A distributor of teaching kits for schools and electronics clubs needs a small tracked robot that learners build and then program. It lives in a store tray, runs indoors on tables and classroom floors, and carries whatever the class adds to it. The drive is part of the lesson, so the learner puts it together from loose pieces and can watch it work. Ordinary hand tools and a soldering iron must be enough.

It has to accept the expansion boards and radio modules that schools already own. It runs on four AA cells, or on the 3.7 V, 1000 mAh rechargeable cell packed with the kit, which charges from USB. Learners drive it over pencils and cables, up and down a board propped on books, and round in tight mazes.

The maker is a small kit company. It has sheet-metal, machining and board-assembly capacity nearby, and suppliers for moulding, casting, printing, pressing, wire forming, timber and catalogue parts.

| Need | Target or limit |
|---|---|
| Volume | 3,000 kits a year |
| Size, ready to run | at most 225 × 120 × 65 mm |
| Mass with four AA cells | at most 380 g |
| Payload | 0.2 kg: 0.1 kg of stacked boards, 0.1 kg at the front end |
| Slope with payload | 10°, up and down |
| Floor speed, either supply | 90 to 125 mm/s |
| Turning | on the spot |
| Clearance under the body | at least 7 mm |
| Supply | 6 V from AA cells; 3.7 V rechargeable cell |
| Expansion boards | Arduino pattern, 2.54 mm pitch, rows 48.26 mm apart |
| Radio modules | two at once; ten-way rows, 2 mm pitch, 22 mm apart |
| Free prototyping holes | at least 180, 2.54 mm pitch |
| Cost of the packed kit | at most €45 |

---

**What the floor asks of the drive**

With cells and payload the robot weighs 0.544 kg, or 5.3 N. A 10° slope takes 5.3 × sin 10° = 0.92 N, shared by two tracks. Turning on the spot is harder, because the tracks scrub sideways. With 79 mm of track on the ground, 89 mm between track centres and a friction of 0.8, each track must pull 0.8 × 5.3 × 79 / 4 / 89 = 0.94 N. At a sprocket radius of 16.2 mm that is 0.015 N m. A jammed track is the worst case for strength.

**The circuit board is the deck**

Two radio modules side by side put their outer rows 51.6 mm apart, so the board is 57 mm wide. The expansion rows and a field of 10 × 20 holes fit the same width. In length, the connectors, controller, radios and hole field fill 195 mm.

A board that large can carry the robot. A separate 1.5 mm aluminium plate of the same outline would add 45 g and take the robot to 389 g, over the limit. A moulded tub would need a mould nearly 200 mm long for 3,000 shots a year. So the 1.6 mm FR4 board spans between two side frames, held by four M3 screws.

The frames are 1.2 mm aluminium 5052, laser-cut and bent. One flat blank serves both hands, bent opposite ways, and 6,000 blanks a year don't need a press tool. The lower edge follows the track 4.5 mm outside the axle centres, which leaves 8.5 mm of clearance. The upper edge dips to 22.8 mm above the floor in the middle, so that leads can pass out over it.

**Two motors within 120 mm**

Size 130 brushed motors are the cheapest that suit. End to end across the robot they need 2 × 37.5 = 75 mm from shaft tip to shaft tip, but the frames are 59.6 mm apart inside. Widening to suit would bring the robot to about 122 mm. The motors therefore lie lengthwise, side by side, and a crown gear turns each drive through 90°.

**One ratio for two supplies**

The crown stage gives 38/8 and three spur stages give 42/12 each: 203.7 in all. At 3 V the motor's 12,300 rpm becomes 60 rpm, or 102 mm/s. The 3.7 V cell gives 126 mm/s free, and an estimated 115 mm/s under load. Two spur stages would run at 358 mm/s. A ratio slow enough for 6 V at full power, about 333, would leave only 77 mm/s on the 3.7 V cell. So the gearing suits the small cell, and on AA cells the program shortens the motor pulses.

Stalled at 3 V, the motor's 3.5 mN m becomes 3.5 × 203.7 × 0.55 = 0.39 N m at the sprocket, taking 55 % efficiency. The running rating is 0.092 N m, six times the turning load.

**Four stages on two shaft lines**

The spur stages share a centre distance of 13.5 mm, so the gears can fold back and forth between the output shaft and one layshaft. Four identical compound gears serve both sides. The gears are moulded in acetal, which runs on steel without bushes; only the small motor pinions are nylon.

At 0.39 N m the last mesh carries 390 / 10.5 = 37 N. Over 4.4 mm of face, with module 0.5 and a form factor of 0.32, the root stress is about 53 MPa, where acetal yields at about 65. The 2 mm face of the other wheels would see about 116 MPa and fail, so only the final gear is wide.

The output shafts are 3 mm hexagon steel in brass eyelets. A jammed track pulls 390 / 16.2 = 24 N, 20.5 mm outside the outer eyelet: 0.49 N m on a section modulus of 2.8 mm³, or 176 MPa, and about 220 MPa with the torque added. Drawn free-cutting steel yields at roughly 400 MPa. A brass hub with a grub screw grips the shaft and drives the final gear through a hexagonal pocket.

The housing is three ABS mouldings, open enough to watch the gears. Each motor snaps in behind a spring hook.

**Tracks without a tensioner**

An elastomer loop can be its own spring. The track is bought as flat strips and hooked together, which saves a mould of our own. Its 66 links measure 412.5 mm free on a path of 419.6 mm, so no adjuster is needed.

Four 3 mm steel axles pass through both frames. Wheels turn loose on them, because the two sides must turn in opposite directions. If the robot reverses against a jam, both runs at the idler carry 24 N, some 47 N together. That acts 13.9 mm outside the frame and bends the axle to about 250 MPa, which it stands.

Wheels, sprockets and caps are moulded: with eighteen small pieces per kit, printing or turning would cost more than the moulds.

**Power at 3.7 V**

The L298P bridge chip needs more voltage than the small cell gives. A boost converter makes 5.5 V for it, and the chip switches MOSFETs that carry the motor current straight from the battery. Each motor has its own resettable fuse (0.6 A held), since there is no slip clutch.

The motors' current comes in only through the battery socket, whose minus joins the board's ground directly. A barrel jack would accept up to 9 V. A stalled motor at full pulse could then draw up to 9 / 1.43 = 6.3 A from bridges rated at 4 A, and give three times the jam torque reckoned above, with only the learners' own program to prevent it. On alkaline AA cells it draws about 1.8 A, less than the 2.1 A behind that torque.

The AA holder hangs under the deck on six foam pads, ahead of the motors; on top it would cover the hole field. Its leads run back beside and under the deck, are pinched between two ribs on the right of the gearbox, and climb to the rear socket. The motor leads rise between deck and track, about 2 mm clear of the track, to screw terminals.

**Building it**

1. Stack gears and shafts on both sides of the gearbox centre. Tighten each grub screw before the final gear covers it.
2. Close the sides with six screws; press on the pinions and snap in the motors.
3. Fit holder and frames to the board, then bolt the gearbox on with the two rear screws.
4. Push the axles through; add wheels, caps and sprockets; hook the tracks together round them.
5. Connect the leads.

Tracks unhook for service, and the motors come out forwards.

**Check against the brief**

- Volume: met; the moulds and laser-cut blanks suit 3,000 kits.
- Size: met, about 203 × 107 × 55.5 mm of 225 × 120 × 65, with the battery leads behind the tail.
- Mass: met, 344 g of 380 g.
- Clearance: met, 8.5 mm under the frames against 7 mm.
- Pencils and cables: to be tested. A 7 mm pencil fits under the frames, and the tracks rise at about 24° in front to climb it.
- Turning and climbing: met on torque, 0.015 N m needed against 0.092.
- Payload on the slope: to be tested. Both loads together balance. The front load alone, nose downhill, needs the robot's own centre of gravity, some 30 mm up, to lie about 26 mm behind the front road wheel, and that is close to where it is. If it tips, it settles on the rising front of the tracks. The centre of gravity must be measured, and if it lies too far forward, the AA holder must move back.
- Speed: to be tested; on AA cells it depends on the program. So it does on a freshly charged small cell, whose 4.2 V gives 143 mm/s free: the pulses must be shortened there too.
- Supplies and charging: not met until the rechargeable cell has its tray (see below) and the board blocks the charger from AA cells. The rest is to be tested, above all the motor bridges at 3.7 V. Only a hand-set shunt keeps the charger off AA cells; left on, it can let the charger feed flat alkaline cells until they leak or burst, so the board must be made to block this. The USB socket stands in the middle of the tail edge, where its plug clears the battery leads by 9 mm.
- Radio modules: to be tested. Two pairs of rows 22 mm apart take them, but their 3.3 V supply gives 0.1 A, enough for two modules only if each draws 50 mA or less and an expansion board takes none of it. Stronger ones need larger regulators.
- Expansion boards: to be tested with the schools' own, which the distributor has yet to list. Four socket strips repeat the Arduino pattern in rows 48.26 mm apart, and a board on them ends 1.4 mm behind the motor terminals. It shares the 5 V supply's 0.25 A with the controller, lights and radios, and can't use pins 5 to 8, which drive the motors. The strips' VIN pin stays unconnected, so that no board's own supply reaches the motors.
- Prototyping holes: met, 200 against 180. The AA holder hangs 3 mm below them, so with it fitted they can be soldered only from above.
- Hand tools: to be tested, for the press fits.
- Cost: not costed; pieces, moulds and packing still need quotes to set against the €45. The board as deck, common motors, bought track strips, laser-cut frames and repeated gears serve it.

Weak spots I accept:

- The deck spans 144.5 mm between frame tabs and flexes. Drop tests should watch the solder joints near the rear tabs.
- Each motor can rides over its hook on the way in.
- The eyelets are a light press fit; their flanges and the pieces between them keep them in.

Besides the charger's hand-set shunt, one weak spot I don't accept:

- The rechargeable cell has no fixture on the robot. Loose, it can be crushed or pierced and catch fire, so before release it needs a closed, rigid tray fixed to the robot, within the 36 g left under the mass limit. Under the motors, between the rear and middle axles, 36.5 × 59.6 × 10 mm is free for a cell of 32 × 50 × 6 mm. The tray's walls, lid and fixing there, and whether the cell's leads reach the rear socket, are still to be worked out.

The model has neither this tray nor the charger's block yet.

design.py (build123d, millimetres) builds the pieces and their assembly, and ends with product, the parts list, where each made piece names the folder of its shop programs. Its other words: bodies: what moves as one, the first standing still; joins: how the copies of a body hold; joints: a tree, each at 0 in the pose drawn; couples: gears, screws, belts and cables; rolls: how it runs on the floor; cables: drawn only; order: each copy with the way it comes from, and how far; show: about six seconds of the product at work; along: threaded on before the wire is fixed; beside: lies by the product; yearly: how many are made in a year; spec: the ratings, loads, sizes and flows of such a product; drives: what moves each axis; tools: tool points with their payload. Part 1 of 2:

FILE: design.py
"""Tracked rover kit: a circuit board as deck, two bent side frames, a twin-motor gearbox and two rubber tracks."""
from math import acos, atan, atan2, cos, degrees, dist, hypot, pi, radians, sin, tan

from build123d import *


# ---- Layout: x forward, y to the left, z up
SPROCKET_X, SPROCKET_Z = -83, 30.2
ROAD_X, ROAD_STEP, ROAD_Z = -15, 39.5, 13
IDLER_X, IDLER_Z = 87.5, 36.2
ROAD_XS = [ROAD_X + k * ROAD_STEP for k in (-1, 0, 1)]
AXLES = [*((x, ROAD_Z) for x in ROAD_XS), (IDLER_X, IDLER_Z)]
TRACK_Y, DECK_Z = 44.5, 45.5
DRAFT, PIN_DRAFT = 0.7, 0.6
SLOPE, PIN_SLOPE = tan(radians(DRAFT)), tan(radians(PIN_DRAFT))

# ---- Main board
BOARD_L, BOARD_W, BOARD_T, NOSE_R, TAIL_R = 195, 57, 1.6, 9, 0.5
UNDER_Z = DECK_Z - BOARD_T
M3_HOLE = 3.2
REAR_SCREW, FRONT_SCREW, SPARE_HOLE = (-75.5, 24.5), (86.2, 24), (70.5, 24.6)
NOSE_X, NOSE_D, NOSE_PCD, NOSE_SMALL_D = 86.2, 8, 16.6, 2.4
SLOT_X, SLOT_Y, SLOT_L, SLOT_W = 94.5, 9.6, 12.4, 2.6
STACK_AT = (-36, 0, 54)  # the middle of the stacking headers, at their top
PITCH, PAD_HOLE = 2.54, 1
GRID_X, GRID_COLUMNS, GRID_ROWS = 42, 10, 20
BREAKOUT_X, BREAKOUT_YS = 27.6, (-22.6, -7.2, 7.2, 22.6)
GRID = [(GRID_X + i * PITCH, (j - (GRID_ROWS - 1) / 2) * PITCH) for i in range(GRID_COLUMNS) for j in range(GRID_ROWS)]
BREAKOUTS = [[(BREAKOUT_X + (i - 4.5) * PITCH, y) for i in range(10)] for y in BREAKOUT_YS]

# ---- Parts that stand in holes of the board: their pins, and their places (x, y, turn)
PIN_D, PIN_TAIL = 0.8, 1.2
USB_SOCKET_AT = (-98, 0, 0)  # soldered to the board's face, its mouth just past the tail
STACK_PINS = {ways: [((k - (ways - 1) / 2) * PITCH, 0) for k in range(ways)] for ways in (10, 8, 6)}
STACK_SOCKETS = [(ways, (STACK_AT[0] + x, s * 48.26 / 2, 0))  # Arduino pattern: digital pins on the left, power and analogue on the right
                 for ways, x, s in ((10, -10.922, 1), (8, 13.462, 1), (8, -4.318, -1), (6, 16.002, -1))]
SOCKET_PINS, SOCKET_AT = [(0, 1), (0, -1)], (-92.4, -16.6, 0)  # JST PH, 2 mm pitch
SOCKET_PIN_D, SOCKET_HOLE, TERMINAL_PIN_D, TERMINAL_HOLE = 0.5, 0.8, 1, 1.3
SWITCH_PINS, SWITCH_AT = [(0, -3), (0, 0), (0, 3)], (-88.7, -20.3, 0)
JUMPER_PINS, JUMPERS_AT = [(0, -PITCH / 2), (0, PITCH / 2)], [(-93, -23, 0), (-91.3, 21.5, 0)]
HEADER_H, POST_W, POST_TOP, SHUNT_TOP, SHUNT_GRIP = 2.5, 0.64, 8.3, 9, 0.04
SHUNT_SHIFTS = (0, -PITCH)  # the edge lights' shunt is on; the charger's is parked on one post, as AA cells are fitted
TERMINAL_PINS, TERMINALS_AT = [(-2.5, 0), (2.5, 0)], [(-1.8, -24.7, 0), (-1.8, 24.7, 180)]
RADIO_SOCKET_PINS = [(2 * i - 9, 0) for i in range(10)]  # XBee pattern: 2 mm pitch, rows 22 apart
RADIO_SOCKETS_AT = [(BREAKOUT_X, y, 0) for y in (-25.8, -3.8, 3.8, 25.8)]
SENSOR_PINS, SENSOR_AT = [(0, -1.7), (0, 1.7)], (69, 0, 0)
COIL_AT = (-71.8, -10.7, 0)
CANS_AT, CAN_D, CAN_H, CAN_FOOT_H = [(-58.6, -22.3, 0), (-58.6, -14.8, 0), (-15.9, -10.6, 270)], 6.3, 5.8, 1
TERMINAL_W, TERMINAL_ENTRY_Z, SOCKET_MID_Z = 7.6, 3.2, 2.5

# ---- Side frames
FRAME_Y, FRAME_T, FRAME_BEND_R = 31, 1.2, 1.2
TAB_Y, REAR_TAB, FRONT_TAB = 19, (-84, -63.5), (81, 92.3)
SHOULDER_Z, WAIST_Z, WAIST = 40.3, 22.8, (-44, 25)
FRAME_EDGE, FRAME_CORNER_R, TAB_CORNER_R, EDGE_BREAK = 4.5, 3, 1.5, 0.2
AXLE_D, AXLE_L, AXLE_HOLE, SHAFT_CHAMFER = 3, 100, 3.2, 0.3
KNURL_L = 3  # a knurl on each axle end bites into its cap

# ---- Wheels: z = 0 is the track's middle, +z points outward
END_PLAY = 0.3
HUB_IN = FRAME_Y + END_PLAY - TRACK_Y
HUB_D, HUB_OUT, WHEEL_BORE, BORE_LAND, LEAD_IN = 6.2, 1.8, 3.25, 2.8, 0.3
DRUM_HALF, BAND_HALF, DRUM_WALL, WEB_HALF = 5.5, 2.75, 1, 0.7
ROAD_R, ROAD_DRUM_R = 10.2, 8.75
IDLER_R, IDLER_DRUM_R, IDLER_RECESS_D, IDLER_FACE = 5.6, 4.5, 6.6, 7.4
SPROCKET_R, SPROCKET_DRUM_R, SPROCKET_BAND_HALF, SPROCKET_WEB = 15.6, 13, 1.5, (0.4, 1.8)
SPROCKET_TEETH, TOOTH_TIP_R, TOOTH_ROOT_W, TOOTH_TIP_W, TOOTH_HALF = 16, 17.8, 2.6, 0.9, 1.2  # 6.36 pitch, that of the stretched track
EYE_PCD, EYE_D, EYE_HOLE, EYE_TOP, SPROCKET_NOSE = 14.4, 5.2, 2.4, 2.8, 7.2
CAP_Z, CAP_D, CAP_H, CAP_NOSE_D, CAP_NOSE_H, CAP_DIMPLE_D = 2, 6.2, 4.4, 3.9, 1, 1.6
CAP_BORE, HEX_SOCKET, CRUSH_RIB_D, CRUSH = 2.92, 3.04, 0.6, 0.1  # press fits: the sprocket grips by three crush ribs
HEX_LAND, CRUSH_L = 9, 4  # the close part of its socket, 29 MPa on the flanks at the peak, and the ribs' length

# ---- Tracks: bought as flat-moulded strips, hooked into a loop and stretched over the wheels
LINKS, TRACK_HALF, TRACK_T = 66, 9, 1.2
STRIPS = (10, 10, 8, 30, 8)  # links between the hooked joints; the five strips are drawn as one loop
FIRST_JOINT, SEAM_W, SEAM_DEPTH = 36, 0.3, 0.4
FREE_PITCH = 6.25  # 412.5 free on a path of 419.6: 6 mm of stretch, about 5 N, stay when the axles' play is taken up
SQUEEZE = 0.1  # as fitted, the track presses this far into sprocket and idler
WINDOW_L, WINDOW_HALF = 3, 1.7
BAR_FROM, BAR_TO, BAR_H, BAR_HALF = 1.6, 4.3, 1.6, 6.7
RIB_FROM, RIB_TO, RIB_H, RIB_IN = -1.2, -0.2, 0.5, 2.4
LUG_FROM, LUG_TO, LUG_H, LUG_IN = -1.1, 3.9, 1, 3.1
SLIT_AT, SLIT_W, SLIT_IN = -1.8, 1, 6.9
PIT_FROM, PIT_TO, PIT_DEPTH, PIT_Z = 1.7, 3.3, 0.5, (7.2, 8.3)

# ---- Gears: z is the distance from the robot's middle plane
MODULE, PRESSURE, BACKLASH = 0.5, radians(20), 0.08
MOTOR_TEETH, CROWN_TEETH, PINION_TEETH, WHEEL_TEETH = 8, 38, 12, 42
SHIFT = 0.4  # outward on the pinions, inward on the wheels
MOTOR_TIP_R, PINION_TIP_R, WHEEL_TIP_R = 2.65, 3.7, 10.85  # contact ratio of the spur stages 1.55, and 1.34 with all play taken up
MOTOR_ROOT_H, PINION_ROOT_H, WHEEL_ROOT_H = 0.12, 0.22, 0.3  # how far the round root reaches up the flank
CENTRES = MODULE * (PINION_TEETH + WHEEL_TEETH) / 2
STAGE, FIRST_STAGE = WHEEL_TEETH / PINION_TEETH, CROWN_TEETH / MOTOR_TEETH
GEAR_BORE, GEAR_FACE, GEAR_L, GEAR_HUB_D = 3.55, 2, 6.9, 5.4
GEAR_RECESS, GEAR_RECESS_R = 0.5, (4.6, 8.3)
GATE_R, DIMPLE_D, DIMPLE_DEPTH = 6.2, 2.4, 0.2  # three gates in a ring, on faces that nothing rubs; the compound gear's lie in dimples
GATES = [(GATE_R * cos(radians(a)), GATE_R * sin(radians(a))) for a in (90, 210, 330)]
CROWN_Z, CROWN_L, CROWN_R, CROWN_DISC_R, CROWN_NOSE_D, CROWN_NOSE_L = 4.1, 7.6, (9.3, 10.3), 10.35, 5.1, 0.8
SECOND_Z, THIRD_Z, FINAL_Z = 6.8, 11.8, 13.9
FINAL_BACK, FINAL_FLOOR, FINAL_BOSS_D = 0.3, 1.1, 13.8
FINAL_FACE = 4.4
PINION_L, PINION_BORE, PINION_DEPTH = 6, 1.9, 5.2  # the motor's shaft stops on the floor of the bore
HEX_AF, HEX_FROM, HEX_L, HEX_RELIEF = 3, 0.6, 49.4, 0.1  # 3 mm hexagon, 100 over both shafts
NUT_AF, NUT_L, NUT_BORE, GRUB_D, GRUB_L, GRUB_Z = 10, 4.6, 3.5, 3, 3, 2.3
NUT_FACE_D, NUT_PLAY = 10.8, 0.15  # only the corners of the hub are chamfered, so that its pocket holds them
GEAR_SHAFT_D, GEAR_SHAFT_L, GEAR_SHAFT_SEAT = 3.5, 43, 3.55
OUTPUT_TURN = 360 / WHEEL_TEETH

# ---- Gearbox housing: x forward from the output shaft, y up, z outward
BOX_HALF, BOX_WALL, SIDE_IN, SIDE_OUT, CENTRE_HALF, DIVIDER_HALF = 11.5, 1.4, 20, 21.5, 1.2, 0.5
MOTOR_Y, MOTOR_X, MOTOR_D, MOTOR_FLAT, MOTOR_CAN_L, MOTOR_L = 8.1, 29, 20, 7.5, 20, 25  # size 130 motor
MOTOR_SHAFT_D, MOTOR_SHAFT_L, MOTOR_BOSS_D, TAG_X, TAG_BACK, TAG_OUT, COMMUTATOR_D = 2, 9.5, 6, 5.3, 22.5, 11, 3.6
NOSE_PLAY = 0.03  # round the motor's bearing boss, which keeps the pinion in mesh
POCKET_PLAY, POCKET_WALL, POCKET_END, BAY_END, BULKHEAD_X = 0.1, 1.35, 41, 24.8, 27.5
SHOULDER_X, NECK_IN, NECK_OUT = 20, MOTOR_Y + MOTOR_FLAT + POCKET_PLAY, 17.3
ARM_HALF, ARM_STEP, HOOK_HALF, HOOK_END, HOOK_DEPTH, HOOK_PAD, HOOK_PLAY = 6.5, 47.5, 3.3, 56.5, 0.8, 1.2, 0.3
TONGUE_END, TONGUE_TAPER, TONGUE_TIP = 57, 0.4, 0.5  # the divider reaches past the hooks and leads each motor in
SPARE_ANGLES, SPARE_REACH = (150, 180), 14.3  # two unused shaft lines, whose bosses clear the final gear
SPARES = [(SPARE_REACH * cos(radians(a)), SPARE_REACH * sin(radians(a))) for a in SPARE_ANGLES]
TAIL_SCREW, NECK_SCREWS, DOWEL = (-13, -8.6), [(26.7, 9.2), (26.7, -9.2)], (26.9, 5.5)
BOSS_D, OUTER_BOSS_D, BOSS_END, SCREW_BOSS_D, SCREW_HOLE, SCREW_PILOT = 6.2, 7, 24.5, 4.6, 2.3, 1.85
DOWEL_D, DOWEL_L, DOWEL_BOSS_D = 1.6, 1.5, 4
SPARE_IN, SPARE_OUT, OUTPUT_IN, TAIL_SEAM, THRUST_Z = 4.7, 17, 6.4, 11, THIRD_Z + GEAR_L + 0.2
OUTPUT_BOSS_D, OUTPUT_STOP = 5.8, 0.55  # the boss clears the crown by 0.3; a web behind the shaft takes the push on the sprocket
CROWN_SEAT = CROWN_Z - 0.05  # the pinion pushes the crown against this face, which sets the depth of their mesh
WINDOW_X, REAR_WINDOW, FRONT_WINDOW = (-10.4, 7), (6, 19), (3.2, 14.4)
CLIP_X, CLIP_Y, CLIP_GAP, CLIP_RIB, CLIP_END = (-7, 2), 6.1, 1.15, 1.2, 28.5  # two ribs pinch the battery leads above the right shaft
EAR_X, EAR_TOP = REAR_SCREW[0] - SPROCKET_X, UNDER_Z - FRAME_T - SPROCKET_Z
EAR_T, EAR_R, EAR_BASE, EAR_SLOT = 2, 3.9, 15, 3.3
SHUT_SLOPE, ROOT_R = tan(radians(3.5)), 0.6  # where the mould's halves shut on each other, and the round at the foot of walls and bosses
EYELET_D, EYELET_BORE, EYELET_L, EYELET_FLANGE_D, EYELET_FLANGE_T = 4, 3.5, 4, 5.4, 0.3
EYELET_SEAT = EYELET_D - 0.02
SPACER_D, SPACER_END, SPACER_W, SPACER_POCKET, SPIGOT_D, SPIGOT_L = 5.3, 1, 4.2, (3, 8, 1.5), 3.55, 2.5

# ---- Supply
HOLDER_X, HOLDER_L, HOLDER_W, HOLDER_H, HOLDER_WALL = 41.3, 62, 57.5, 15.5, 1.5
CELL_D, CELL_L, CELL_STEP, CELL_DOWN, STUD_H = 14.3, 50.3, 15, 8.4, 0.6  # IEC R6 (AA)
TAPE_L, TAPE_W, TAPE_T = 5, 20, 3  # six pads of acrylic foam tape carry the holder at 1.7 kPa, clear of the leads' ends and the hole grid
TAPE_Y, TAPE_MID = 13, (28, 15)
HOLDER_Z = UNDER_Z - TAPE_T
TAPES = [*((HOLDER_X + i * (HOLDER_L - TAPE_L) / 2, j * TAPE_Y, 0) for i in (-1, 1) for j in (-1, 1)), *((TAPE_MID[0], j * TAPE_MID[1], 90) for j in (-1, 1))]
CELL_XS = [(k - 1.5) * CELL_STEP for k in range(4)]
RIVET_D, STRAP_W, STRAP_T, SOLDER_LUG_L, SOLDER_LUG_TURN = 2, 4, 0.3, 4.5, 90
SUNK, HOLDER_RIM = 0.8, 1.5  # the live strips lie under a rim, so that the frames can touch only plastic
STRAP_Y = HOLDER_W / 2 - SUNK
WIRE_D = 1.4

# ---- What lies beside the rover: places (x, y, turn)
POUCH_AT, POUCH_L, POUCH_W, POUCH_T, POUCH_END = (24, -153, 47), 50, 32, 6, 12
POUCH_PLUG_AT = (57, -114.5, 47)
RADIO_AT, RADIO_L, RADIO_W, RADIO_T, RADIO_GAP = (-5.2, -126.4, 23.5), 56, 20, 0.8, 2
RADIO_START, RADIO_COVER_START, RADIO_NOTCH, RADIO_CORNER, RADIO_EAR = -1.5, 4, (-0.5, 12), 3, (33, 47, 1.7)
RADIO_PIN, RADIO_PIN_W, RADIO_JOINT_D, RADIO_JOINT_H = 5.7, 0.6, 1.8, 0.9
RADIO_SWITCH, RADIO_SLIDERS = ((0.3, 7.7), (2.6, 11.4)), [(4.8, 5.2), (4.8, 8.8)]
RADIO_LIGHTS, RADIO_RESISTOR, RADIO_POST_PAIRS = [(-5.5, 17), (6, 17)], (6.8, 13.7), [(-8.6, 15.7), (10.2, 40)]
RADIO_CAN_W, RADIO_CAN_Y, RADIO_CAN_H = 13, (30, 50), 3.6  # it rests on its pins and on the screening can of the radio
USB_A_AT, USB_MINI_AT, USB_D = (87.5, -98, -90), (90.5, -90, -98), 3.6
USB_A_T, USB_MINI_T = 8, 7.5


# ---- Features
def block(x, y, z, mode=Mode.ADD):
    """A box between limits."""
    with Locations((min(x), min(y), min(z))):
        Box(abs(x[1] - x[0]), abs(y[1] - y[0]), abs(z[1] - z[0]), align=Align.MIN, mode=mode)


def rods(places, d, z0, z1, mode=Mode.ADD):
    """Plain pins or holes along z."""
    with Locations(*[(x, y, (z0 + z1) / 2) for x, y in places]):
        Cylinder(d / 2, abs(z1 - z0), mode=mode)


def bosses(places, d, root, tip):
    """Round bosses that taper from their root."""
    radii = (d / 2, d / 2 - SLOPE * abs(tip - root))
    with Locations(*[(x, y, (root + tip) / 2) for x, y in places]):
        Cone(*(radii if tip > root else radii[::-1]), abs(tip - root))


def cored(places, d, z0, z1, opens=1):
    """Moulded holes, d across at z0, that open (1) or close (-1) toward z1."""
    radii = (d / 2, d / 2 + opens * PIN_SLOPE * abs(z1 - z0))
    with Locations(*[(x, y, (z0 + z1) / 2) for x, y in places]):
        Cone(*(radii if z1 > z0 else radii[::-1]), abs(z1 - z0), mode=Mode.SUBTRACT)


def lead_ins(places, d, z, way):
    """Chamfers at the mouths of holes that open toward way."""
    radii = (d / 2, d / 2 + LEAD_IN)
    with Locations(*[(x, y, z - way * LEAD_IN / 2) for x, y in places]):
        Cone(*(radii if way > 0 else radii[::-1]), LEAD_IN, mode=Mode.SUBTRACT)


def outline(points, plane=Plane.XY):
    """A face through corners."""
    return plane * Face(Wire.make_polygon([(*p, 0) for p in points]))


def turned(points, mode=Mode.ADD):
    """A profile of (radius, z) revolved about z."""
    revolve(outline(points, Plane.XZ), Axis.Z, mode=mode)


def across(points, y0, y1, mode=Mode.ADD):
    """A profile of (x, z) extruded from y0 to y1."""
    extrude(outline(points, Plane.XZ.offset(-y0)), y1 - y0, dir=(0, 1, 0), mode=mode)


def wall(x, y, root, tip, mode=Mode.ADD):
    """A rectangular wall that tapers from its root."""
    lean = SLOPE * abs(tip - root)
    loft([outline([(x[0] + e, y[0] + e), (x[1] - e, y[0] + e), (x[1] - e, y[1] - e), (x[0] + e, y[1] - e)], Plane.XY.offset(z))
          for z, e in ((root, 0), (tip, lean))], ruled=True, mode=mode)


def polar(r, angle, centre=(0, 0)):
    return centre[0] + r * cos(angle), centre[1] + r * sin(angle)


def wraps(circles):
    """For a band laid anticlockwise round circles (centre, radius): the angles at which it meets and leaves each."""
    leave = [atan2(b[1] - a[1], b[0] - a[0]) - acos((r - q) / dist(a, b)) for (a, r), (b, q) in zip(circles, circles[1:] + circles[:1])]
    return [(leave[k - 1], leave[k - 1] + (leave[k] - leave[k - 1]) % (2 * pi)) for k in range(len(circles))]


def hull(circles, grow=0, z=0):
    """The face inside that band."""
    arcs = [[(*polar(r + grow, a, c), z) for a in (on, (on + off) / 2, off)] for (c, r), (on, off) in zip(circles, wraps(circles))]
    return Face(Wire([e for a, b in zip(arcs, arcs[1:] + arcs[:1]) for e in (Edge.make_three_point_arc(*a), Edge.make_line(a[2], b[0]))]))


def on_deck(place, pins):
    """Where the pins of a part stand on the board."""
    x, y, turn = place
    return [polar(hypot(*p), atan2(p[1], p[0]) + radians(turn), (x, y)) for p in pins]


# ---- Deck and frames
SOLDERED = [(SOCKET_AT, SOCKET_PINS, SOCKET_HOLE), (SWITCH_AT, SWITCH_PINS, PAD_HOLE), (SENSOR_AT, SENSOR_PINS, PAD_HOLE),
            *((at, JUMPER_PINS, PAD_HOLE) for at in JUMPERS_AT), *((at, TERMINAL_PINS, TERMINAL_HOLE) for at in TERMINALS_AT),
            *((at, RADIO_SOCKET_PINS, PAD_HOLE) for at in RADIO_SOCKETS_AT), *((at, STACK_PINS[ways], PAD_HOLE) for ways, at in STACK_SOCKETS)]
DECK_SCREWS = [(x, s * y) for x, y in (REAR_SCREW, FRONT_SCREW) for s in (-1, 1)]
SPARE_HOLES = [(SPARE_HOLE[0], s * SPARE_HOLE[1]) for s in (-1, 1)]
NOSE_HOLES = [polar(NOSE_PCD / 2, k * pi / 2, (NOSE_X, 0)) for k in range(4)]


def make_main_board():
    holes = [(DECK_SCREWS + SPARE_HOLES, M3_HOLE), ([(NOSE_X, 0)], NOSE_D), (NOSE_HOLES, NOSE_SMALL_D), (GRID + sum(BREAKOUTS, []), PAD_HOLE),
             *((on_deck(at, pins), d) for at, pins, d in SOLDERED)]
    with BuildSketch() as blank:
        Rectangle(BOARD_L, BOARD_W)
        fillet(blank.vertices().group_by(Axis.X)[-1], NOSE_R)
        fillet(blank.vertices().group_by(Axis.X)[0], TAIL_R)
        with Locations((SLOT_X, SLOT_Y), (SLOT_X, -SLOT_Y)):
            SlotOverall(SLOT_L, SLOT_W, rotation=90, mode=Mode.SUBTRACT)
    with BuildPart() as board:
        drilled = [Wire.make_circle(d / 2, Plane((x, y, 0))) for places, d in holes for x, y in places]
        extrude(Face(blank.face().outer_wire(), [*blank.face().inner_wires(), *drilled]), BOARD_T, dir=(0, 0, 1))
    return board.part


BEND_Z, BEND_Y = UNDER_Z - FRAME_T - FRAME_BEND_R, FRAME_Y - FRAME_T - FRAME_BEND_R
KEEL = [((REAR_TAB[0] + FRAME_CORNER_R, SHOULDER_Z), FRAME_CORNER_R), (AXLES[0], FRAME_EDGE), (AXLES[2], FRAME_EDGE),
        (AXLES[3], FRAME_EDGE), ((IDLER_X, UNDER_Z + FRAME_EDGE), FRAME_EDGE)]


def frame_web():
    """The frame's upright face up to the start of its bends, in (x, z)."""
    with BuildSketch() as web:
        add(hull(KEEL))
        Polygon((REAR_TAB[0] - 1, BEND_Z), (REAR_TAB[1], BEND_Z), (REAR_TAB[1], SHOULDER_Z), (WAIST[0], WAIST_Z), (WAIST[1], WAIST_Z),
                (FRONT_TAB[0], SHOULDER_Z), (FRONT_TAB[0], BEND_Z), (FRONT_TAB[1] + 1, BEND_Z), (FRONT_TAB[1] + 1, 2 * BEND_Z), (REAR_TAB[0] - 1, 2 * BEND_Z),
                align=None, mode=Mode.SUBTRACT)
        Polygon((REAR_TAB[0], SHOULDER_Z), (REAR_TAB[1], SHOULDER_Z), (REAR_TAB[1], BEND_Z), (REAR_TAB[0], BEND_Z), align=None)
        fillet([v for v in web.vertices() if abs(v.Y - WAIST_Z) < 0.01], FRAME_CORNER_R)
        with Locations(*AXLES):
            Circle(AXLE_HOLE / 2, mode=Mode.SUBTRACT)
    return web.sketch


def make_frame_right():
    with BuildPart() as frame:
        extrude(Plane.XZ.offset(FRAME_Y) * frame_web(), FRAME_T, dir=(0, 1, 0))
        for x0, x1 in (REAR_TAB, FRONT_TAB):
            with BuildSketch(Plane.YZ.offset(x0)):
                with Locations((-BEND_Y, BEND_Z)):
                    Circle(FRAME_BEND_R + FRAME_T)
                    Circle(FRAME_BEND_R, mode=Mode.SUBTRACT)
                    Rectangle(FRAME_Y, FRAME_Y, align=(Align.MAX, Align.MIN), mode=Mode.INTERSECT)
                with Locations((-BEND_Y, UNDER_Z)):
                    Rectangle(BEND_Y - TAB_Y, FRAME_T, align=(Align.MIN, Align.MAX))
            extrude(amount=x1 - x0)
        fillet(frame.edges().filter_by(Axis.Z).group_by(Axis.Y)[-1], TAB_CORNER_R)
        # the outline is brushed on both faces, since the frame is too slender to tumble
        flats = [*frame.faces().filter_by(Axis.Y).sort_by(SortBy.AREA)[-2:], *frame.faces().filter_by(Axis.Z).filter_by_position(Axis.Z, BEND_Z + 0.1, UNDER_Z)]
        rim = [e for face in flats for e in face.outer_wire().edges()]
        chamfer([e for e in rim if abs((e @ 0.5).Z - BEND_Z) > 0.01 and abs((e @ 0.5).Y + BEND_Y) > 0.01], EDGE_BREAK)
        rods([(x, y) for x, y in DECK_SCREWS if y < 0], M3_HOLE, BEND_Z, UNDER_Z, Mode.SUBTRACT)
    return frame.part


def make_frame_left():
    with BuildPart() as frame:
        mirror(make_frame_right(), Plane.XZ)
    return frame.part


def round_bar(d, length):
    with BuildPart() as bar:
        Cylinder(d / 2, length)
        chamfer(bar.edges().filter_by(GeomType.CIRCLE), SHAFT_CHAMFER)
    return bar.part


def make_axle():
    return round_bar(AXLE_D, AXLE_L)


# ---- Wheels
def hub_side(web):
    """The long inner hub, from the web to the frame."""
    return [(HUB_D / 2, web), (HUB_D / 2 - SLOPE * (web - HUB_IN), HUB_IN)]


def drum(r, band_r, band_half, web):
    """A drafted drum with a raised band, from the web's outer face round to its inner face."""
    lean, inside = SLOPE * DRUM_HALF, r - DRUM_WALL
    crown = [(band_r - SLOPE * band_half, band_half), (band_r, 0), (band_r - SLOPE * band_half, -band_half)] if band_half > 1.5 else [(band_r, band_half), (band_r, -band_half)]
    return [(inside - lean, web[1]), (inside, DRUM_HALF), (r - lean, DRUM_HALF), (r, band_half), *crown,
            (r, -band_half), (r - lean, -DRUM_HALF), (inside, -DRUM_HALF), (inside - lean, web[0])]


def wheel_bore():
    """A plain land under the track, opening from there toward the frame."""
    land = HUB_OUT - BORE_LAND
    rods([(0, 0)], WHEEL_BORE, land, HUB_OUT, Mode.SUBTRACT)
    cored([(0, 0)], WHEEL_BORE, land, HUB_IN)
    lead_ins([(0, 0)], WHEEL_BORE + 2 * PIN_SLOPE * (land - LEAD_IN - HUB_IN), HUB_IN, -1)


def make_road_wheel():
    with BuildPart() as wheel:
        turned([(0, HUB_OUT), (HUB_D / 2, HUB_OUT), (HUB_D / 2, WEB_HALF), *drum(ROAD_DRUM_R, ROAD_R, BAND_HALF, (-WEB_HALF, WEB_HALF)), *hub_side(-WEB_HALF), (0, HUB_IN)])
        wheel_bore()
    return wheel.part


def make_idler():
    with BuildPart() as wheel:
        turned([(0, HUB_OUT), (IDLER_RECESS_D / 2, HUB_OUT), (IDLER_RECESS_D / 2 + SLOPE * DRUM_HALF, IDLER_FACE), (IDLER_DRUM_R - SLOPE * DRUM_HALF, IDLER_FACE),
                *drum(IDLER_DRUM_R, IDLER_R, BAND_HALF, (0, 0))[3:-2], *hub_side(-DRUM_HALF), (0, HUB_IN)])
        wheel_bore()
    return wheel.part


SHAFT_END = AXLE_L / 2 - TRACK_Y


def make_wheel_cap():
    with BuildPart() as cap:
        bosses([(0, 0)], CAP_D, 0, CAP_H)
        rods([(0, 0)], CAP_NOSE_D, CAP_H, CAP_H + CAP_NOSE_H)
        fillet(cap.edges().group_by(Axis.Z)[-1], LEAD_IN)
        rods([(0, 0)], CAP_DIMPLE_D, CAP_H + CAP_NOSE_H / 2, CAP_H + CAP_NOSE_H, Mode.SUBTRACT)
        rods([(0, 0)], CAP_BORE, 0, SHAFT_END - CAP_Z, Mode.SUBTRACT)
        lead_ins([(0, 0)], CAP_BORE, 0, -1)
    return cap.part


def make_sprocket():
    eyes = [polar(EYE_PCD / 2, k * pi / 2) for k in range(4)]
    with BuildPart() as wheel:
        turned([(0, SPROCKET_NOSE), (HUB_D / 2 - SLOPE * SPROCKET_NOSE, SPROCKET_NOSE), (HUB_D / 2, SPROCKET_WEB[1]),
                *drum(SPROCKET_DRUM_R, SPROCKET_R, SPROCKET_BAND_HALF, SPROCKET_WEB), *hub_side(SPROCKET_WEB[0]), (0, HUB_IN)])
        fillet(wheel.edges().group_by(Axis.Z)[-1], 2 * LEAD_IN)
        with BuildSketch():
            with PolarLocations(0, SPROCKET_TEETH):
                root = SPROCKET_R - LEAD_IN
                Polygon((root, -TOOTH_ROOT_W / 2), (TOOTH_TIP_R, -TOOTH_TIP_W / 2), (TOOTH_TIP_R, TOOTH_TIP_W / 2), (root, TOOTH_ROOT_W / 2), align=None)
        extrude(amount=TOOTH_HALF, both=True)
        rods(eyes, EYE_D, SPROCKET_WEB[1], EYE_TOP)
        rods(eyes, EYE_HOLE, SPROCKET_WEB[0], EYE_TOP, Mode.SUBTRACT)
        land = SHAFT_END - HEX_LAND
        for z in (SHAFT_END, land, HUB_IN):
            with BuildSketch(Plane.XY.offset(z)):
                RegularPolygon(HEX_SOCKET / 2 + PIN_SLOPE * max(0, land - z), 6, major_radius=False)
        loft(ruled=True, mode=Mode.SUBTRACT)
        ribs = [polar(HEX_AF / 2 - CRUSH + CRUSH_RIB_D / 2, radians(90 + 120 * k)) for k in range(3)]
        rods(ribs, CRUSH_RIB_D, SHAFT_END - CRUSH_L, SHAFT_END)
        with Locations(*[(x, y, SHAFT_END - CRUSH_L - CRUSH_RIB_D / 2) for x, y in ribs]):
            Cone(CRUSH, CRUSH_RIB_D / 2, CRUSH_RIB_D)
        turned([(0, HUB_IN), (HEX_AF / 2 + 2 * LEAD_IN, HUB_IN), (0, HUB_IN + HEX_AF)], Mode.SUBTRACT)
    return wheel.part


# ---- Track: drawn in (x, z) of the robot, with its width along z
PITCH_R = SPROCKET_R + TRACK_T / 2
RUN = [((SPROCKET_X, SPROCKET_Z), PITCH_R - SQUEEZE), (AXLES[0], ROAD_R + TRACK_T / 2), (AXLES[2], ROAD_R + TRACK_T / 2), (AXLES[3], IDLER_R + TRACK_T / 2 - SQUEEZE)]
WRAPS = wraps(RUN)
SPANS = [dist(polar(r, WRAPS[k][1], c), polar(RUN[(k + 1) % 4][1], WRAPS[k][1], RUN[(k + 1) % 4][0])) for k, (c, r) in enumerate(RUN)]
TRACK_L = sum(SPANS) + sum(r * (off - on) for (c, r), (on, off) in zip(RUN, WRAPS))
LINK_PITCH = TRACK_L / LINKS
FIRST_WINDOW = RUN[0][1] * ((pi + radians(OUTPUT_TURN - 360 / SPROCKET_TEETH) - WRAPS[0][0]) % (2 * pi))


def on_track(s, height):
    """The point s along the track's middle line, and height outside it."""
    s %= TRACK_L
    for (centre, r), (on, off), span in zip(RUN, WRAPS, SPANS):
        if s <= r * (off - on):
            return polar(r + height, on + s / r, centre)
        s -= r * (off - on)
        if s <= span + 1e-6:
            return polar(s, off + pi / 2, polar(r + height, off, centre))
        s -= span


def per_link(s0, s1, root, tip, lean, z0, z1, links=range(LINKS)):
    """One feature on every link: s0 to s1 long at its root, shorter by lean at each end of its tip, from z0 to z1 and again on the other side."""
    solids = []
    for k in links:
        s = FIRST_WINDOW + k * LINK_PITCH
        for z in {z0, -z1}:
            rows = [[Vector(*on_track(s + t, h), z) for t in (s0 + e, (s0 + s1) / 2, s1 - e)] for h, e in ((root, 0), (tip, lean))]
            long = [Edge.make_line(a, c) if ((a + c) / 2 - b).length < 0.01 else Edge.make_three_point_arc(a, b, c) for a, b, c in rows]
            solids.append(Solid.extrude(Face(Wire([*long, Edge.make_line(rows[0][0], rows[1][0]), Edge.make_line(rows[0][2], rows[1][2])])), (0, 0, z1 - z0)))
    return solids


def make_track():
    skin = TRACK_T / 2
    joints = [(FIRST_JOINT + sum(STRIPS[:k])) % LINKS for k in range(len(STRIPS))]
    bars = per_link(BAR_FROM, BAR_TO, skin / 2, skin + BAR_H, 0.2, -BAR_HALF, BAR_HALF)
    ribs = per_link(RIB_FROM, RIB_TO, skin / 2, skin + RIB_H, 0.1, RIB_IN, BAR_HALF - 0.2, [k for k in range(LINKS) if k not in joints])
    hooks = per_link(RIB_FROM, BAR_FROM + 0.5, skin / 3, skin + BAR_H - 0.2, 0.1, RIB_IN, BAR_HALF - 0.2, joints)
    lugs = per_link(LUG_FROM, LUG_TO, -skin / 2, -skin - LUG_H, 0.4, LUG_IN, TRACK_HALF)
    windows = per_link(-WINDOW_L / 2, WINDOW_L / 2, -2 * skin, 2 * skin, 0, -WINDOW_HALF, WINDOW_HALF)
    slits = per_link(SLIT_AT - SLIT_W / 2, SLIT_AT + SLIT_W / 2, -2 * skin, 2 * skin, 0, SLIT_IN, TRACK_HALF + 1)
    pits = per_link(PIT_FROM, PIT_TO, 2 * skin, skin - PIT_DEPTH, 0.1, *PIT_Z)
    seams = per_link(SLIT_AT - SEAM_W / 2, SLIT_AT + SEAM_W / 2, 2 * skin, skin - SEAM_DEPTH, 0, -TRACK_HALF, TRACK_HALF, joints)
    with BuildPart() as track:
        extrude(hull(RUN, skin, -TRACK_HALF) - hull(RUN, -skin, -TRACK_HALF), 2 * TRACK_HALF, dir=(0, 0, 1))
        add(bars + ribs + hooks + lugs, clean=False)
        add(windows + slits + pits + seams, mode=Mode.SUBTRACT)
    return track.part


# ---- Gears
def involute(angle):
    return tan(angle) - angle


def half_tooth(teeth, shift, r):
    """Half the angle that a tooth spans at radius r."""
    pitch_r = MODULE * teeth / 2
    at_pitch = (MODULE * (pi / 2 + 2 * shift * tan(PRESSURE)) - BACKLASH / 2) / (2 * pitch_r)
    return at_pitch + involute(PRESSURE) - involute(acos(min(1, pitch_r * cos(PRESSURE) / r)))


def gear(teeth, shift, z, tip_r, root_h, phase=0):
    """The face of an involute gear with round roots and a tooth on +x, or phase pitches from it."""
    step, root_r = 2 * pi / teeth, MODULE * (teeth / 2 + shift - 1.25)
    radii = (root_r + root_h, (root_r + root_h + tip_r) / 2, tip_r)
    edges = []
    for k in range(teeth):
        mid = (k + phase) * step
        rise, fall, after = ([(*polar(r, m + way * half_tooth(teeth, shift, r)), z) for r in radii] for m, way in ((mid, -1), (mid, 1), (mid + step, -1)))
        edges += [Edge.make_three_point_arc(*rise), Edge.make_line(rise[2], fall[2]), Edge.make_three_point_arc(*fall[::-1]),
                  Edge.make_three_point_arc(fall[0], (*polar(root_r, mid + step / 2), z), after[0])]
    return Face(Wire(edges))


def make_motor_pinion():
    with BuildPart() as pinion:
        extrude(gear(MOTOR_TEETH, SHIFT, 0, MOTOR_TIP_R, MOTOR_ROOT_H, 0.5), PINION_L, dir=(0, 0, 1))
        rods([(0, 0)], PINION_BORE, 0, PINION_DEPTH, Mode.SUBTRACT)
        lead_ins([(0, 0)], PINION_BORE, 0, -1)
    return pinion.part


CROWN_PITCH_R = MODULE * CROWN_TEETH / 2
CROWN_ROOT = MOTOR_Y - CROWN_Z - MODULE * (MOTOR_TEETH / 2 + SHIFT + 1.25)
CROWN_TIP = CROWN_ROOT + 2.25 * MODULE


def crown_section(r):
    """A crown tooth at radius r: the rack that rolls with the motor's pinion there."""
    rolling = r / FIRST_STAGE
    flank, level = tan(acos(CROWN_PITCH_R * cos(PRESSURE) / r)), MOTOR_Y - CROWN_Z - rolling
    half = pi * r / CROWN_TEETH - rolling * half_tooth(MOTOR_TEETH, SHIFT, rolling) - BACKLASH * 0.6
    foot, top = (half + flank * (level - z) for z in (CROWN_ROOT, CROWN_TIP))
    return outline([(-foot, CROWN_ROOT), (foot, CROWN_ROOT), (top, CROWN_TIP), (-top, CROWN_TIP)], Plane.YZ.offset(r))


def make_crown_gear():
    with BuildPart() as tooth:
        loft([crown_section(r) for r in CROWN_R], ruled=True)
    with BuildPart() as crown:
        rods([(0, 0)], 2 * CROWN_DISC_R, 0, CROWN_ROOT)
        with PolarLocations(0, CROWN_TEETH):
            add(tooth.part)
        extrude(gear(PINION_TEETH, SHIFT, CROWN_ROOT, PINION_TIP_R, PINION_ROOT_H, 0.5), CROWN_L - CROWN_NOSE_L - CROWN_ROOT, dir=(0, 0, 1))
        rods([(0, 0)], CROWN_NOSE_D, CROWN_L - CROWN_NOSE_L, CROWN_L)  # thrust face for the third gear
        rods([(0, 0)], GEAR_BORE, 0, CROWN_L, Mode.SUBTRACT)
        lead_ins([(0, 0)], GEAR_BORE, 0, -1)
    return crown.part


def gear_wheel(back, face, inner_r, recess):
    """A 42-tooth wheel with a recessed web."""
    top = back + face
    extrude(gear(WHEEL_TEETH, -SHIFT, back, WHEEL_TIP_R, WHEEL_ROOT_H), face, dir=(0, 0, 1))
    turned([(inner_r, top), (inner_r, top - recess), (GEAR_RECESS_R[1], top - recess), (GEAR_RECESS_R[1], top)], Mode.SUBTRACT)


def make_compound_gear():
    with BuildPart() as compound:
        gear_wheel(0, GEAR_FACE, GEAR_RECESS_R[0], GEAR_RECESS)
        extrude(gear(PINION_TEETH, SHIFT, GEAR_FACE, PINION_TIP_R, PINION_ROOT_H, 0.5), GEAR_L - GEAR_FACE, dir=(0, 0, 1))
        rods(GATES, DIMPLE_D, 0, DIMPLE_DEPTH, Mode.SUBTRACT)
        rods([(0, 0)], GEAR_BORE, 0, GEAR_L, Mode.SUBTRACT)
        lead_ins([(0, 0)], GEAR_BORE, 0, -1)
    return compound.part


def make_final_gear():
    top = FINAL_BACK + FINAL_FACE
    with BuildPart() as final:
        gear_wheel(FINAL_BACK, FINAL_FACE, FINAL_BOSS_D / 2, FINAL_FACE - GEAR_FACE + GEAR_RECESS)
        rods([(0, 0)], GEAR_HUB_D, 0, FINAL_BACK)  # thrust face for the second gear
        for z, flare in ((FINAL_FLOOR, 0), (top - LEAD_IN, 0), (top, LEAD_IN)):
            with BuildSketch(Plane.XY.offset(z)):
                RegularPolygon((NUT_AF + NUT_PLAY) / 2 + flare, 6, major_radius=False)
        loft(ruled=True, mode=Mode.SUBTRACT)
        rods([(0, 0)], GEAR_BORE, 0, top, Mode.SUBTRACT)
        lead_ins([(0, 0)], GEAR_BORE, FINAL_FLOOR, 1)
    return final.part


def hexagon_bar(af, length, face_d=None):
    """Hexagon bar with its corners chamfered at both ends."""
    with BuildSketch() as section:
        RegularPolygon(af / 2, 6, major_radius=False)
    extrude(section.sketch, length)
    start = face_d / 2 if face_d else af / 2 - HEX_RELIEF
    turned([(0, 0), (start, 0), (start + 1, 1), (start + 1, length - 1), (start, length), (0, length)], Mode.INTERSECT)


def make_gear_hub():
    with BuildPart() as hub:
        hexagon_bar(NUT_AF, NUT_L, NUT_FACE_D)
        rods([(0, 0)], NUT_BORE, 0, NUT_L, Mode.SUBTRACT)
        with Locations(Location((0, 0, GRUB_Z), (-90, 0, 0))):
            Cylinder(GRUB_D / 2, NUT_AF, align=(Align.CENTER, Align.CENTER, Align.MIN), mode=Mode.SUBTRACT)  # M3
    return hub.part


def make_output_shaft():
    with BuildPart() as shaft:
        hexagon_bar(HEX_AF, HEX_L)
    return shaft.part


def make_gear_shaft():
    return round_bar(GEAR_SHAFT_D, GEAR_SHAFT_L)


# ---- Gearbox housing
FLOOR = (-BOX_HALF, BOX_WALL - BOX_HALF)
ROOF = (BOX_HALF - BOX_WALL, BOX_HALF)
SHOULDER_RUN = SIDE_OUT - NECK_OUT
SHOULDER_IN = [(SHOULDER_X - 0.6, SIDE_IN), (SHOULDER_X - 0.6 + SIDE_IN - NECK_IN, NECK_IN)]


def cheek(front, z):
    """The outline that the three housing parts share, back from x = front."""
    corner = 0.2
    return hull([(SPARES[0], BOX_HALF - SPARES[0][1]), (SPARES[1], OUTER_BOSS_D / 2 + 0.1), (TAIL_SCREW, BOX_HALF + TAIL_SCREW[1]),
                 ((front - corner, corner - BOX_HALF), corner), ((front - corner, BOX_HALF - corner), corner)], z=z)


def window_cut(edges, way):
    """Cuts the floor back to the two stepped gear windows; way is the side that is taken off."""
    rear, front, far = *edges, way * SIDE_OUT + MOTOR_Y
    lean = -way * SLOPE
    across([(WINDOW_X[0], rear), (WINDOW_X[1], rear), (WINDOW_X[1], front), (BAY_END, front), (BAY_END + lean * (front - far), far), (WINDOW_X[0] - lean * (rear - far), far)],
           FLOOR[0] - 1, FLOOR[1] + 0.01, Mode.SUBTRACT)


def neck(root):
    """Bulkhead and screw bosses, from root to the seam on the motor's axis."""
    wall((BULKHEAD_X, MOTOR_X), (-BOX_HALF + 0.5, BOX_HALF - 0.5), root, MOTOR_Y)
    bosses(NECK_SCREWS, SCREW_BOSS_D - 0.1, root, MOTOR_Y)
    bosses([DOWEL], DOWEL_BOSS_D, root, MOTOR_Y)
    with Locations(Location((MOTOR_X, 0, MOTOR_Y), (0, 90, 0))):
        seat = MOTOR_BOSS_D / 2 + NOSE_PLAY
        Cylinder(seat, 2 * (MOTOR_X - BAY_END), mode=Mode.SUBTRACT)
        Cone(seat, seat + 2 * LEAD_IN, 2 * LEAD_IN, mode=Mode.SUBTRACT)


def pocket_section(grow, flat, x):
    """The outer half of a motor's outline, grown, across x."""
    with BuildSketch(Plane.YZ.offset(x)) as section:
        with Locations((0, MOTOR_Y)):
            Circle(MOTOR_D / 2 + grow)
            Rectangle(2 * MOTOR_D, flat - MOTOR_Y, align=(Align.CENTER, Align.MIN), mode=Mode.INTERSECT)
    return section.sketch


def gearbox_side():
    """What the two sides share, drawn as the right one."""
    hook_x, slot = MOTOR_X + MOTOR_L + HOOK_PLAY, ear_slot()
    with BuildPart() as ear:
        with BuildSketch(Plane.XZ.offset(-EAR_TOP)):
            add(hull([((EAR_X - EAR_BASE / 2, SIDE_IN + 0.8), 0.8), ((EAR_X + EAR_BASE / 2, SIDE_IN + 0.8), 0.8), ((EAR_X, REAR_SCREW[1]), EAR_R)]))
        extrude(amount=EAR_T)
        wall((EAR_X - EAR_BASE, EAR_X + EAR_BASE), (EAR_TOP - EAR_T, EAR_TOP), SIDE_IN, FRAME_Y, Mode.INTERSECT)
    with BuildPart() as side:
        # floor and roof, trimmed to the shoulder
        wall((TAIL_SCREW[0], MOTOR_X - 0.3), FLOOR, SIDE_IN, MOTOR_Y)
        window_cut((REAR_WINDOW[1], FRONT_WINDOW[1]), -1)
        block((TAIL_SCREW[0] - 1, WINDOW_X[0] + 1), (FLOOR[0], FLOOR[1] + 1), (0, TAIL_SEAM), Mode.SUBTRACT)
        across([(SHOULDER_IN[0][0] + 1, SIDE_IN), (SHOULDER_IN[1][0] + 1, NECK_IN + 0.5), (POCKET_END, NECK_IN + 0.5), (POCKET_END, SIDE_IN)], -2 * BOX_HALF, 0, Mode.SUBTRACT)
        wall((BAY_END, MOTOR_X - 0.3), ROOF, NECK_IN, MOTOR_Y)
        # cheek and shoulder
        extrude(cheek(SHOULDER_X, SIDE_IN), SIDE_OUT - SIDE_IN, dir=(0, 0, 1))
        across([*SHOULDER_IN, (MOTOR_X, NECK_IN), (MOTOR_X, NECK_OUT), (SHOULDER_X + SHOULDER_RUN, NECK_OUT), (SHOULDER_X, SIDE_OUT), (SHOULDER_IN[0][0], SIDE_OUT)], -BOX_HALF, BOX_HALF)
        # motor pocket
        extrude(pocket_section(POCKET_WALL, NECK_OUT, MOTOR_X - 0.5), POCKET_END - MOTOR_X + 0.5, dir=(1, 0, 0))
        across([(MOTOR_X - 0.5, MOTOR_Y), (MOTOR_X + 0.15, MOTOR_Y), (MOTOR_X, NECK_OUT), (MOTOR_X - 0.5, NECK_OUT)], 0.15 - BOX_HALF, BOX_HALF - 0.15)
        extrude(pocket_section(POCKET_PLAY, NECK_IN, MOTOR_X - 0.5), MOTOR_L, dir=(1, 0, 0), mode=Mode.SUBTRACT)
        across([(POCKET_END, NECK_IN), (POCKET_END - 0.2, MOTOR_Y), (POCKET_END, MOTOR_Y)], -BOX_HALF, BOX_HALF, Mode.SUBTRACT)
        neck(NECK_IN)
        # spring arm with its hook
        block((POCKET_END, ARM_STEP), (-ARM_HALF, ARM_HALF), (NECK_IN, NECK_OUT))
        across([(ARM_STEP, NECK_IN), (hook_x, NECK_IN), (hook_x, NECK_IN - HOOK_DEPTH), (hook_x + 0.5, NECK_IN - HOOK_DEPTH), (HOOK_END, NECK_IN),
                (HOOK_END, NECK_OUT + HOOK_PAD / 2), (HOOK_END - HOOK_PAD, NECK_OUT + HOOK_PAD), (ARM_STEP, NECK_OUT + HOOK_PAD)], -HOOK_HALF, HOOK_HALF)
        # bosses
        bosses(SPARES, BOSS_D, SIDE_IN, SPARE_OUT)
        bosses([(CENTRES, 0)], BOSS_D, SIDE_IN, THRUST_Z)
        bosses([TAIL_SCREW], SCREW_BOSS_D + 0.4, SIDE_IN, TAIL_SEAM)
        bosses([*SPARES, (0, 0)], OUTER_BOSS_D - 0.2, SIDE_OUT, BOSS_END)
        bosses([(0, 0)], OUTER_BOSS_D + 2, SIDE_OUT, SIDE_OUT + 1)
        bosses([(CENTRES, 0)], BOSS_D - 0.8, SIDE_OUT, SIDE_OUT + 1)
        rods([DOWEL], DOWEL_D, MOTOR_Y - DOWEL_L, MOTOR_Y)
        # mounting ear, slotted from the inside
        add(ear.part)
        add(slot, mode=Mode.SUBTRACT)
        # holes
        cored(SPARES, EYELET_SEAT, SPARE_OUT, BOSS_END, -1)
        cored([(0, 0)], EYELET_SEAT, SIDE_IN, BOSS_END, -1)
        lead_ins(SPARES, EYELET_SEAT - 0.01, SPARE_OUT, -1)
        lead_ins([(0, 0)], EYELET_SEAT - 0.01, SIDE_IN, -1)
        rods([(CENTRES, 0)], GEAR_SHAFT_SEAT, THIRD_Z, GEAR_SHAFT_L / 2 + 0.1, Mode.SUBTRACT)
        lead_ins([(CENTRES, 0)], GEAR_SHAFT_SEAT, THRUST_Z, -1)
        cored([TAIL_SCREW], SCREW_HOLE, TAIL_SEAM, SIDE_OUT)
        cored(NECK_SCREWS, SCREW_HOLE, MOTOR_Y, NECK_OUT)
    return side.part


def ear_slot():
    """The slot for the deck screw, open toward the gears: a wedge that leans on all four sides."""
    root, centre = SIDE_IN - 1, REAR_SCREW[1] + 0.3
    tip = centre + EAR_SLOT / 2
    flare = SHUT_SLOPE * (tip - root)
    with BuildPart() as slot:
        extrude(Plane.XZ.offset(2 * EAR_T - EAR_TOP) * hull([((EAR_X, root), EAR_SLOT / 2 + SHUT_SLOPE * (centre - root)), ((EAR_X, centre), EAR_SLOT / 2)]), 3 * EAR_T, dir=(0, 1, 0))
        wedge = [(EAR_TOP - EAR_T - flare, root), (EAR_TOP + flare, root), (EAR_TOP, tip), (EAR_TOP - EAR_T, tip)]
        extrude(outline(wedge, Plane.YZ.offset(EAR_X)), EAR_SLOT, both=True, mode=Mode.INTERSECT)
    return slot.part

def make_gearbox_side_right():
    with BuildPart() as side:
        add(gearbox_side())
        for y in (CLIP_Y - CLIP_GAP / 2 - CLIP_RIB, CLIP_Y + CLIP_GAP / 2):
            wall(CLIP_X, (y, y + CLIP_RIB), SIDE_OUT, CLIP_END)
        chamfer(side.edges().filter_by(Axis.X).filter_by_position(Axis.Z, CLIP_END - 0.01, CLIP_END + 0.01).sort_by(Axis.Y)[1:3], LEAD_IN)
    return side.part


def make_gearbox_side_left():
    with BuildPart() as side:
        mirror(gearbox_side(), Plane.XY)
    return side.part


def level_edges(part, z):
    return [e for e in part.edges() if all(abs((e @ t).Z - z) < 0.001 for t in (0, 0.5, 1))]


def make_gearbox_centre():
    web = cheek(BULKHEAD_X + 0.5, 0)
    with BuildPart() as plate:
        extrude(web, CENTRE_HALF, dir=(0, 0, 1))
        bosses(SPARES, BOSS_D, 0, SPARE_IN)
        bosses([(0, 0)], OUTPUT_BOSS_D, 0, OUTPUT_IN)
        bosses([(CENTRES, 0)], BOSS_D, 0, CROWN_SEAT)
        bosses([TAIL_SCREW], SCREW_BOSS_D + 0.4, 0, TAIL_SEAM)
        fillet([e for e in level_edges(plate, CENTRE_HALF) if e.is_closed], ROOT_R)
    with BuildPart() as centre:
        wall((TAIL_SCREW[0], POCKET_END), (FLOOR[0], FLOOR[1] - 0.05), 0, MOTOR_Y)
        window_cut((REAR_WINDOW[0], FRONT_WINDOW[0]), 1)
        wall((BAY_END, POCKET_END), (ROOF[0] + 0.05, ROOF[1]), 0, MOTOR_Y)
        extrude(web, CENTRE_HALF, dir=(0, 0, 1))
        block((BULKHEAD_X + 0.5, POCKET_END), (FLOOR[1] - 0.5, ROOF[0] + 0.5), (0, DIVIDER_HALF))
        across([(POCKET_END, 0), (TONGUE_END, 0), (TONGUE_END, TONGUE_TIP / 2), (TONGUE_END - TONGUE_TAPER, DIVIDER_HALF), (POCKET_END, DIVIDER_HALF)], -HOOK_HALF, HOOK_HALF)
        neck(0)
        # rounds at the foot of the walls, but not where the motor seats on its bulkhead
        fillet([e for e in level_edges(centre, CENTRE_HALF) if (e @ 0.5).X > 0 and abs((e @ 0.5).Y) < BOX_HALF - 0.3], ROOT_R)
        fillet([e for e in level_edges(centre, DIVIDER_HALF) if abs(abs((e @ 0.5).Y) - ROOF[0]) < 0.1], ROOT_R)
        add(plate.part)
        cored(SPARES, EYELET_SEAT, SPARE_IN, 0, -1)
        cored([(0, 0)], EYELET_SEAT, OUTPUT_IN, OUTPUT_STOP, -1)
        lead_ins(SPARES, EYELET_SEAT - 0.01, SPARE_IN, 1)
        lead_ins([(0, 0)], EYELET_SEAT - 0.01, OUTPUT_IN, 1)
        cored([(CENTRES, 0)], GEAR_SHAFT_D + 0.1, CROWN_SEAT, 0, -1)
        lead_ins([(CENTRES, 0)], GEAR_SHAFT_D + 0.1, CROWN_SEAT, 1)
        cored([TAIL_SCREW], SCREW_PILOT, TAIL_SEAM, 0, -1)
        cored(NECK_SCREWS, SCREW_PILOT, MOTOR_Y, 0, -1)
        rods([DOWEL], DOWEL_D + 0.1, MOTOR_Y - DOWEL_L - 0.5, MOTOR_Y, Mode.SUBTRACT)
        mirror(about=Plane.XY)
    return centre.part


SPACER_L = SPARE_OUT - SPARE_IN - 2 * EYELET_FLANGE_T


def make_spacer():
    half, (pocket_w, pocket_l, pocket_depth) = SPACER_L / 2, SPACER_POCKET
    with BuildPart() as spacer:
        rods([(0, 0)], SPACER_D, -half, half)
        for way in (-1, 1):
            across([(way * SPACER_W / 2, SPACER_END - half), (way * BOSS_D, SPACER_END - half), (way * BOSS_D, half - SPACER_END), (way * SPACER_W / 2, half - SPACER_END)], -BOSS_D, BOSS_D, Mode.SUBTRACT)
            block((way * (SPACER_W / 2 - pocket_depth), way * BOSS_D), (-pocket_w / 2, pocket_w / 2), (-pocket_l / 2, pocket_l / 2), Mode.SUBTRACT)
            rods([(0, 0)], SPIGOT_D, way * half, way * (half + SPIGOT_L))
        chamfer([spacer.edges().group_by(Axis.Z)[k][0] for k in (0, -1)], LEAD_IN)
    return spacer.part


def make_eyelet():
    with BuildPart() as eyelet:
        rods([(0, 0)], EYELET_D, 0, EYELET_L)
        chamfer(eyelet.edges().group_by(Axis.Z)[-1], LEAD_IN / 2)
        rods([(0, 0)], EYELET_FLANGE_D, -EYELET_FLANGE_T, 0)
        rods([(0, 0)], EYELET_BORE, -EYELET_FLANGE_T, EYELET_L, Mode.SUBTRACT)
    return eyelet.part


# ---- Fasteners
def make_pan_screw(d, length, head_d, head_h, point=0.36):
    with BuildPart() as screw:
        rods([(0, 0)], head_d, 0, head_h)
        fillet(screw.edges().group_by(Axis.Z)[-1], head_h / 2)
        turned([(0, 0), (d / 2, 0), (d / 2, point - length), (max(d / 2 - point, 0.2), -length), (0, -length)])
        with Locations((0, 0, head_h), Location((0, 0, head_h), (0, 0, 90))):
            Box(d, d / 5, head_h, mode=Mode.SUBTRACT)
    return screw.part


def make_nut():
    with BuildPart() as nut:
        hexagon_bar(5.5, 2.4)
        rods([(0, 0)], 3, 0, 2.4, Mode.SUBTRACT)
    return nut.part


def make_grub_screw():
    with BuildPart() as grub:
        turned([(0, 0), (GRUB_D / 2, 0), (GRUB_D / 2, 0.36 - GRUB_L), (GRUB_D / 2 - 0.36, -GRUB_L), (0, -GRUB_L)])
        with BuildSketch():
            RegularPolygon(0.75, 6, major_radius=False)
        extrude(amount=-1.2, mode=Mode.SUBTRACT)
    return grub.part


# ---- Motor: shaft along +z from the front face, tags toward +y
def motor_section(inset, z):
    with BuildSketch(Plane.XY.offset(z)) as section:
        Circle(MOTOR_D / 2 - inset)
        Rectangle(MOTOR_D, 2 * (MOTOR_FLAT - inset), mode=Mode.INTERSECT)
    return section.sketch


def make_motor_can():
    with BuildPart() as can:
        extrude(motor_section(0, 0), -MOTOR_CAN_L)
        fillet(can.edges().group_by(Axis.Z)[-1], 0.6)
        rods([(0, 0)], MOTOR_BOSS_D, 0, 1.6)
        extrude(motor_section(0.6, -15), -MOTOR_CAN_L, mode=Mode.SUBTRACT)
        rods([(0, 0)], 13.4, -MOTOR_CAN_L, -1, Mode.SUBTRACT)  # between the magnets
        rods([(0, 0)], MOTOR_SHAFT_D + 0.05, -1, 2, Mode.SUBTRACT)
    return can.part


def tag_at(way):
    return Location((0, 0, -TAG_BACK), (0, 90 - 90 * way, 0))


def make_motor_cap():
    with BuildPart() as cap:
        extrude(motor_section(0, -MOTOR_CAN_L), MOTOR_CAN_L - MOTOR_L)
        extrude(motor_section(1.2, -MOTOR_CAN_L), -3.6, mode=Mode.SUBTRACT)
        rods([(0, 0)], 10, -MOTOR_L - 2, -MOTOR_L)
        rods([(0, 0)], MOTOR_SHAFT_D + 0.05, -MOTOR_L - 2, -MOTOR_CAN_L, Mode.SUBTRACT)
        for way in (-1, 1):
            block((way * 9.4, way * MOTOR_D), (-1.3, 1.3), (-MOTOR_L, 1.5 - MOTOR_L), Mode.SUBTRACT)
            add(tag_at(way) * make_motor_tag(), mode=Mode.SUBTRACT)
    return cap.part


def make_motor_tag():
    """A brush leaf with its solder tag."""
    with BuildPart() as tag:
        with BuildSketch():
            brush = COMMUTATOR_D / 2
            Polygon((TAG_X + 0.2, TAG_OUT), (TAG_X - 0.2, TAG_OUT), (TAG_X - 0.2, 5), (brush, 1.7), (brush, -2), (brush + 0.3, -2), (brush + 0.3, 1.5), (TAG_X + 0.2, 4.8), align=None)
        extrude(amount=0.9, both=True)
    return tag.part


def make_motor_rotor():
    with BuildPart() as rotor:
        with BuildSketch(Plane.XY.offset(-4)):
            Circle(6.3)
            with PolarLocations(4.7, 3):
                Rectangle(4, 1.6, mode=Mode.SUBTRACT)
        extrude(amount=-10)
        rods([(0, 0)], COMMUTATOR_D, -MOTOR_L + 1.5, -1.2)
        rods([(0, 0)], MOTOR_SHAFT_D, -MOTOR_L - 3, MOTOR_SHAFT_L)
        chamfer(rotor.edges().group_by(Axis.Z)[-1], LEAD_IN / 2)
    return rotor.part


# ---- Parts on the deck: z = 0 is the board's top face
def legs(pins, top=0.5, d=PIN_D):
    rods(pins, d, -BOARD_T - PIN_TAIL, top)


def make_usb_socket():
    """USB Mini-B, open toward the tail."""
    with BuildPart() as socket:
        block((0, 9.2), (-3.85, 3.85), (0, 3.9))
        block((0, 8), (-3.5, 3.5), (0.35, 3.55), Mode.SUBTRACT)
        block((2.5, 8.5), (-1.6, 1.6), (1.6, 2.3))  # contact tongue
    return socket.part


def make_stack_socket(ways):
    """A socket strip for the expansion boards."""
    top = STACK_AT[2] - DECK_Z
    with BuildPart() as socket:
        block((-ways * PITCH / 2, ways * PITCH / 2), (-1.25, 1.25), (0, top))
        with Locations(*[(x, y, top) for x, y in STACK_PINS[ways]]):
            Box(0.9, 0.9, 12, mode=Mode.SUBTRACT)
        legs(STACK_PINS[ways])
    return socket.part
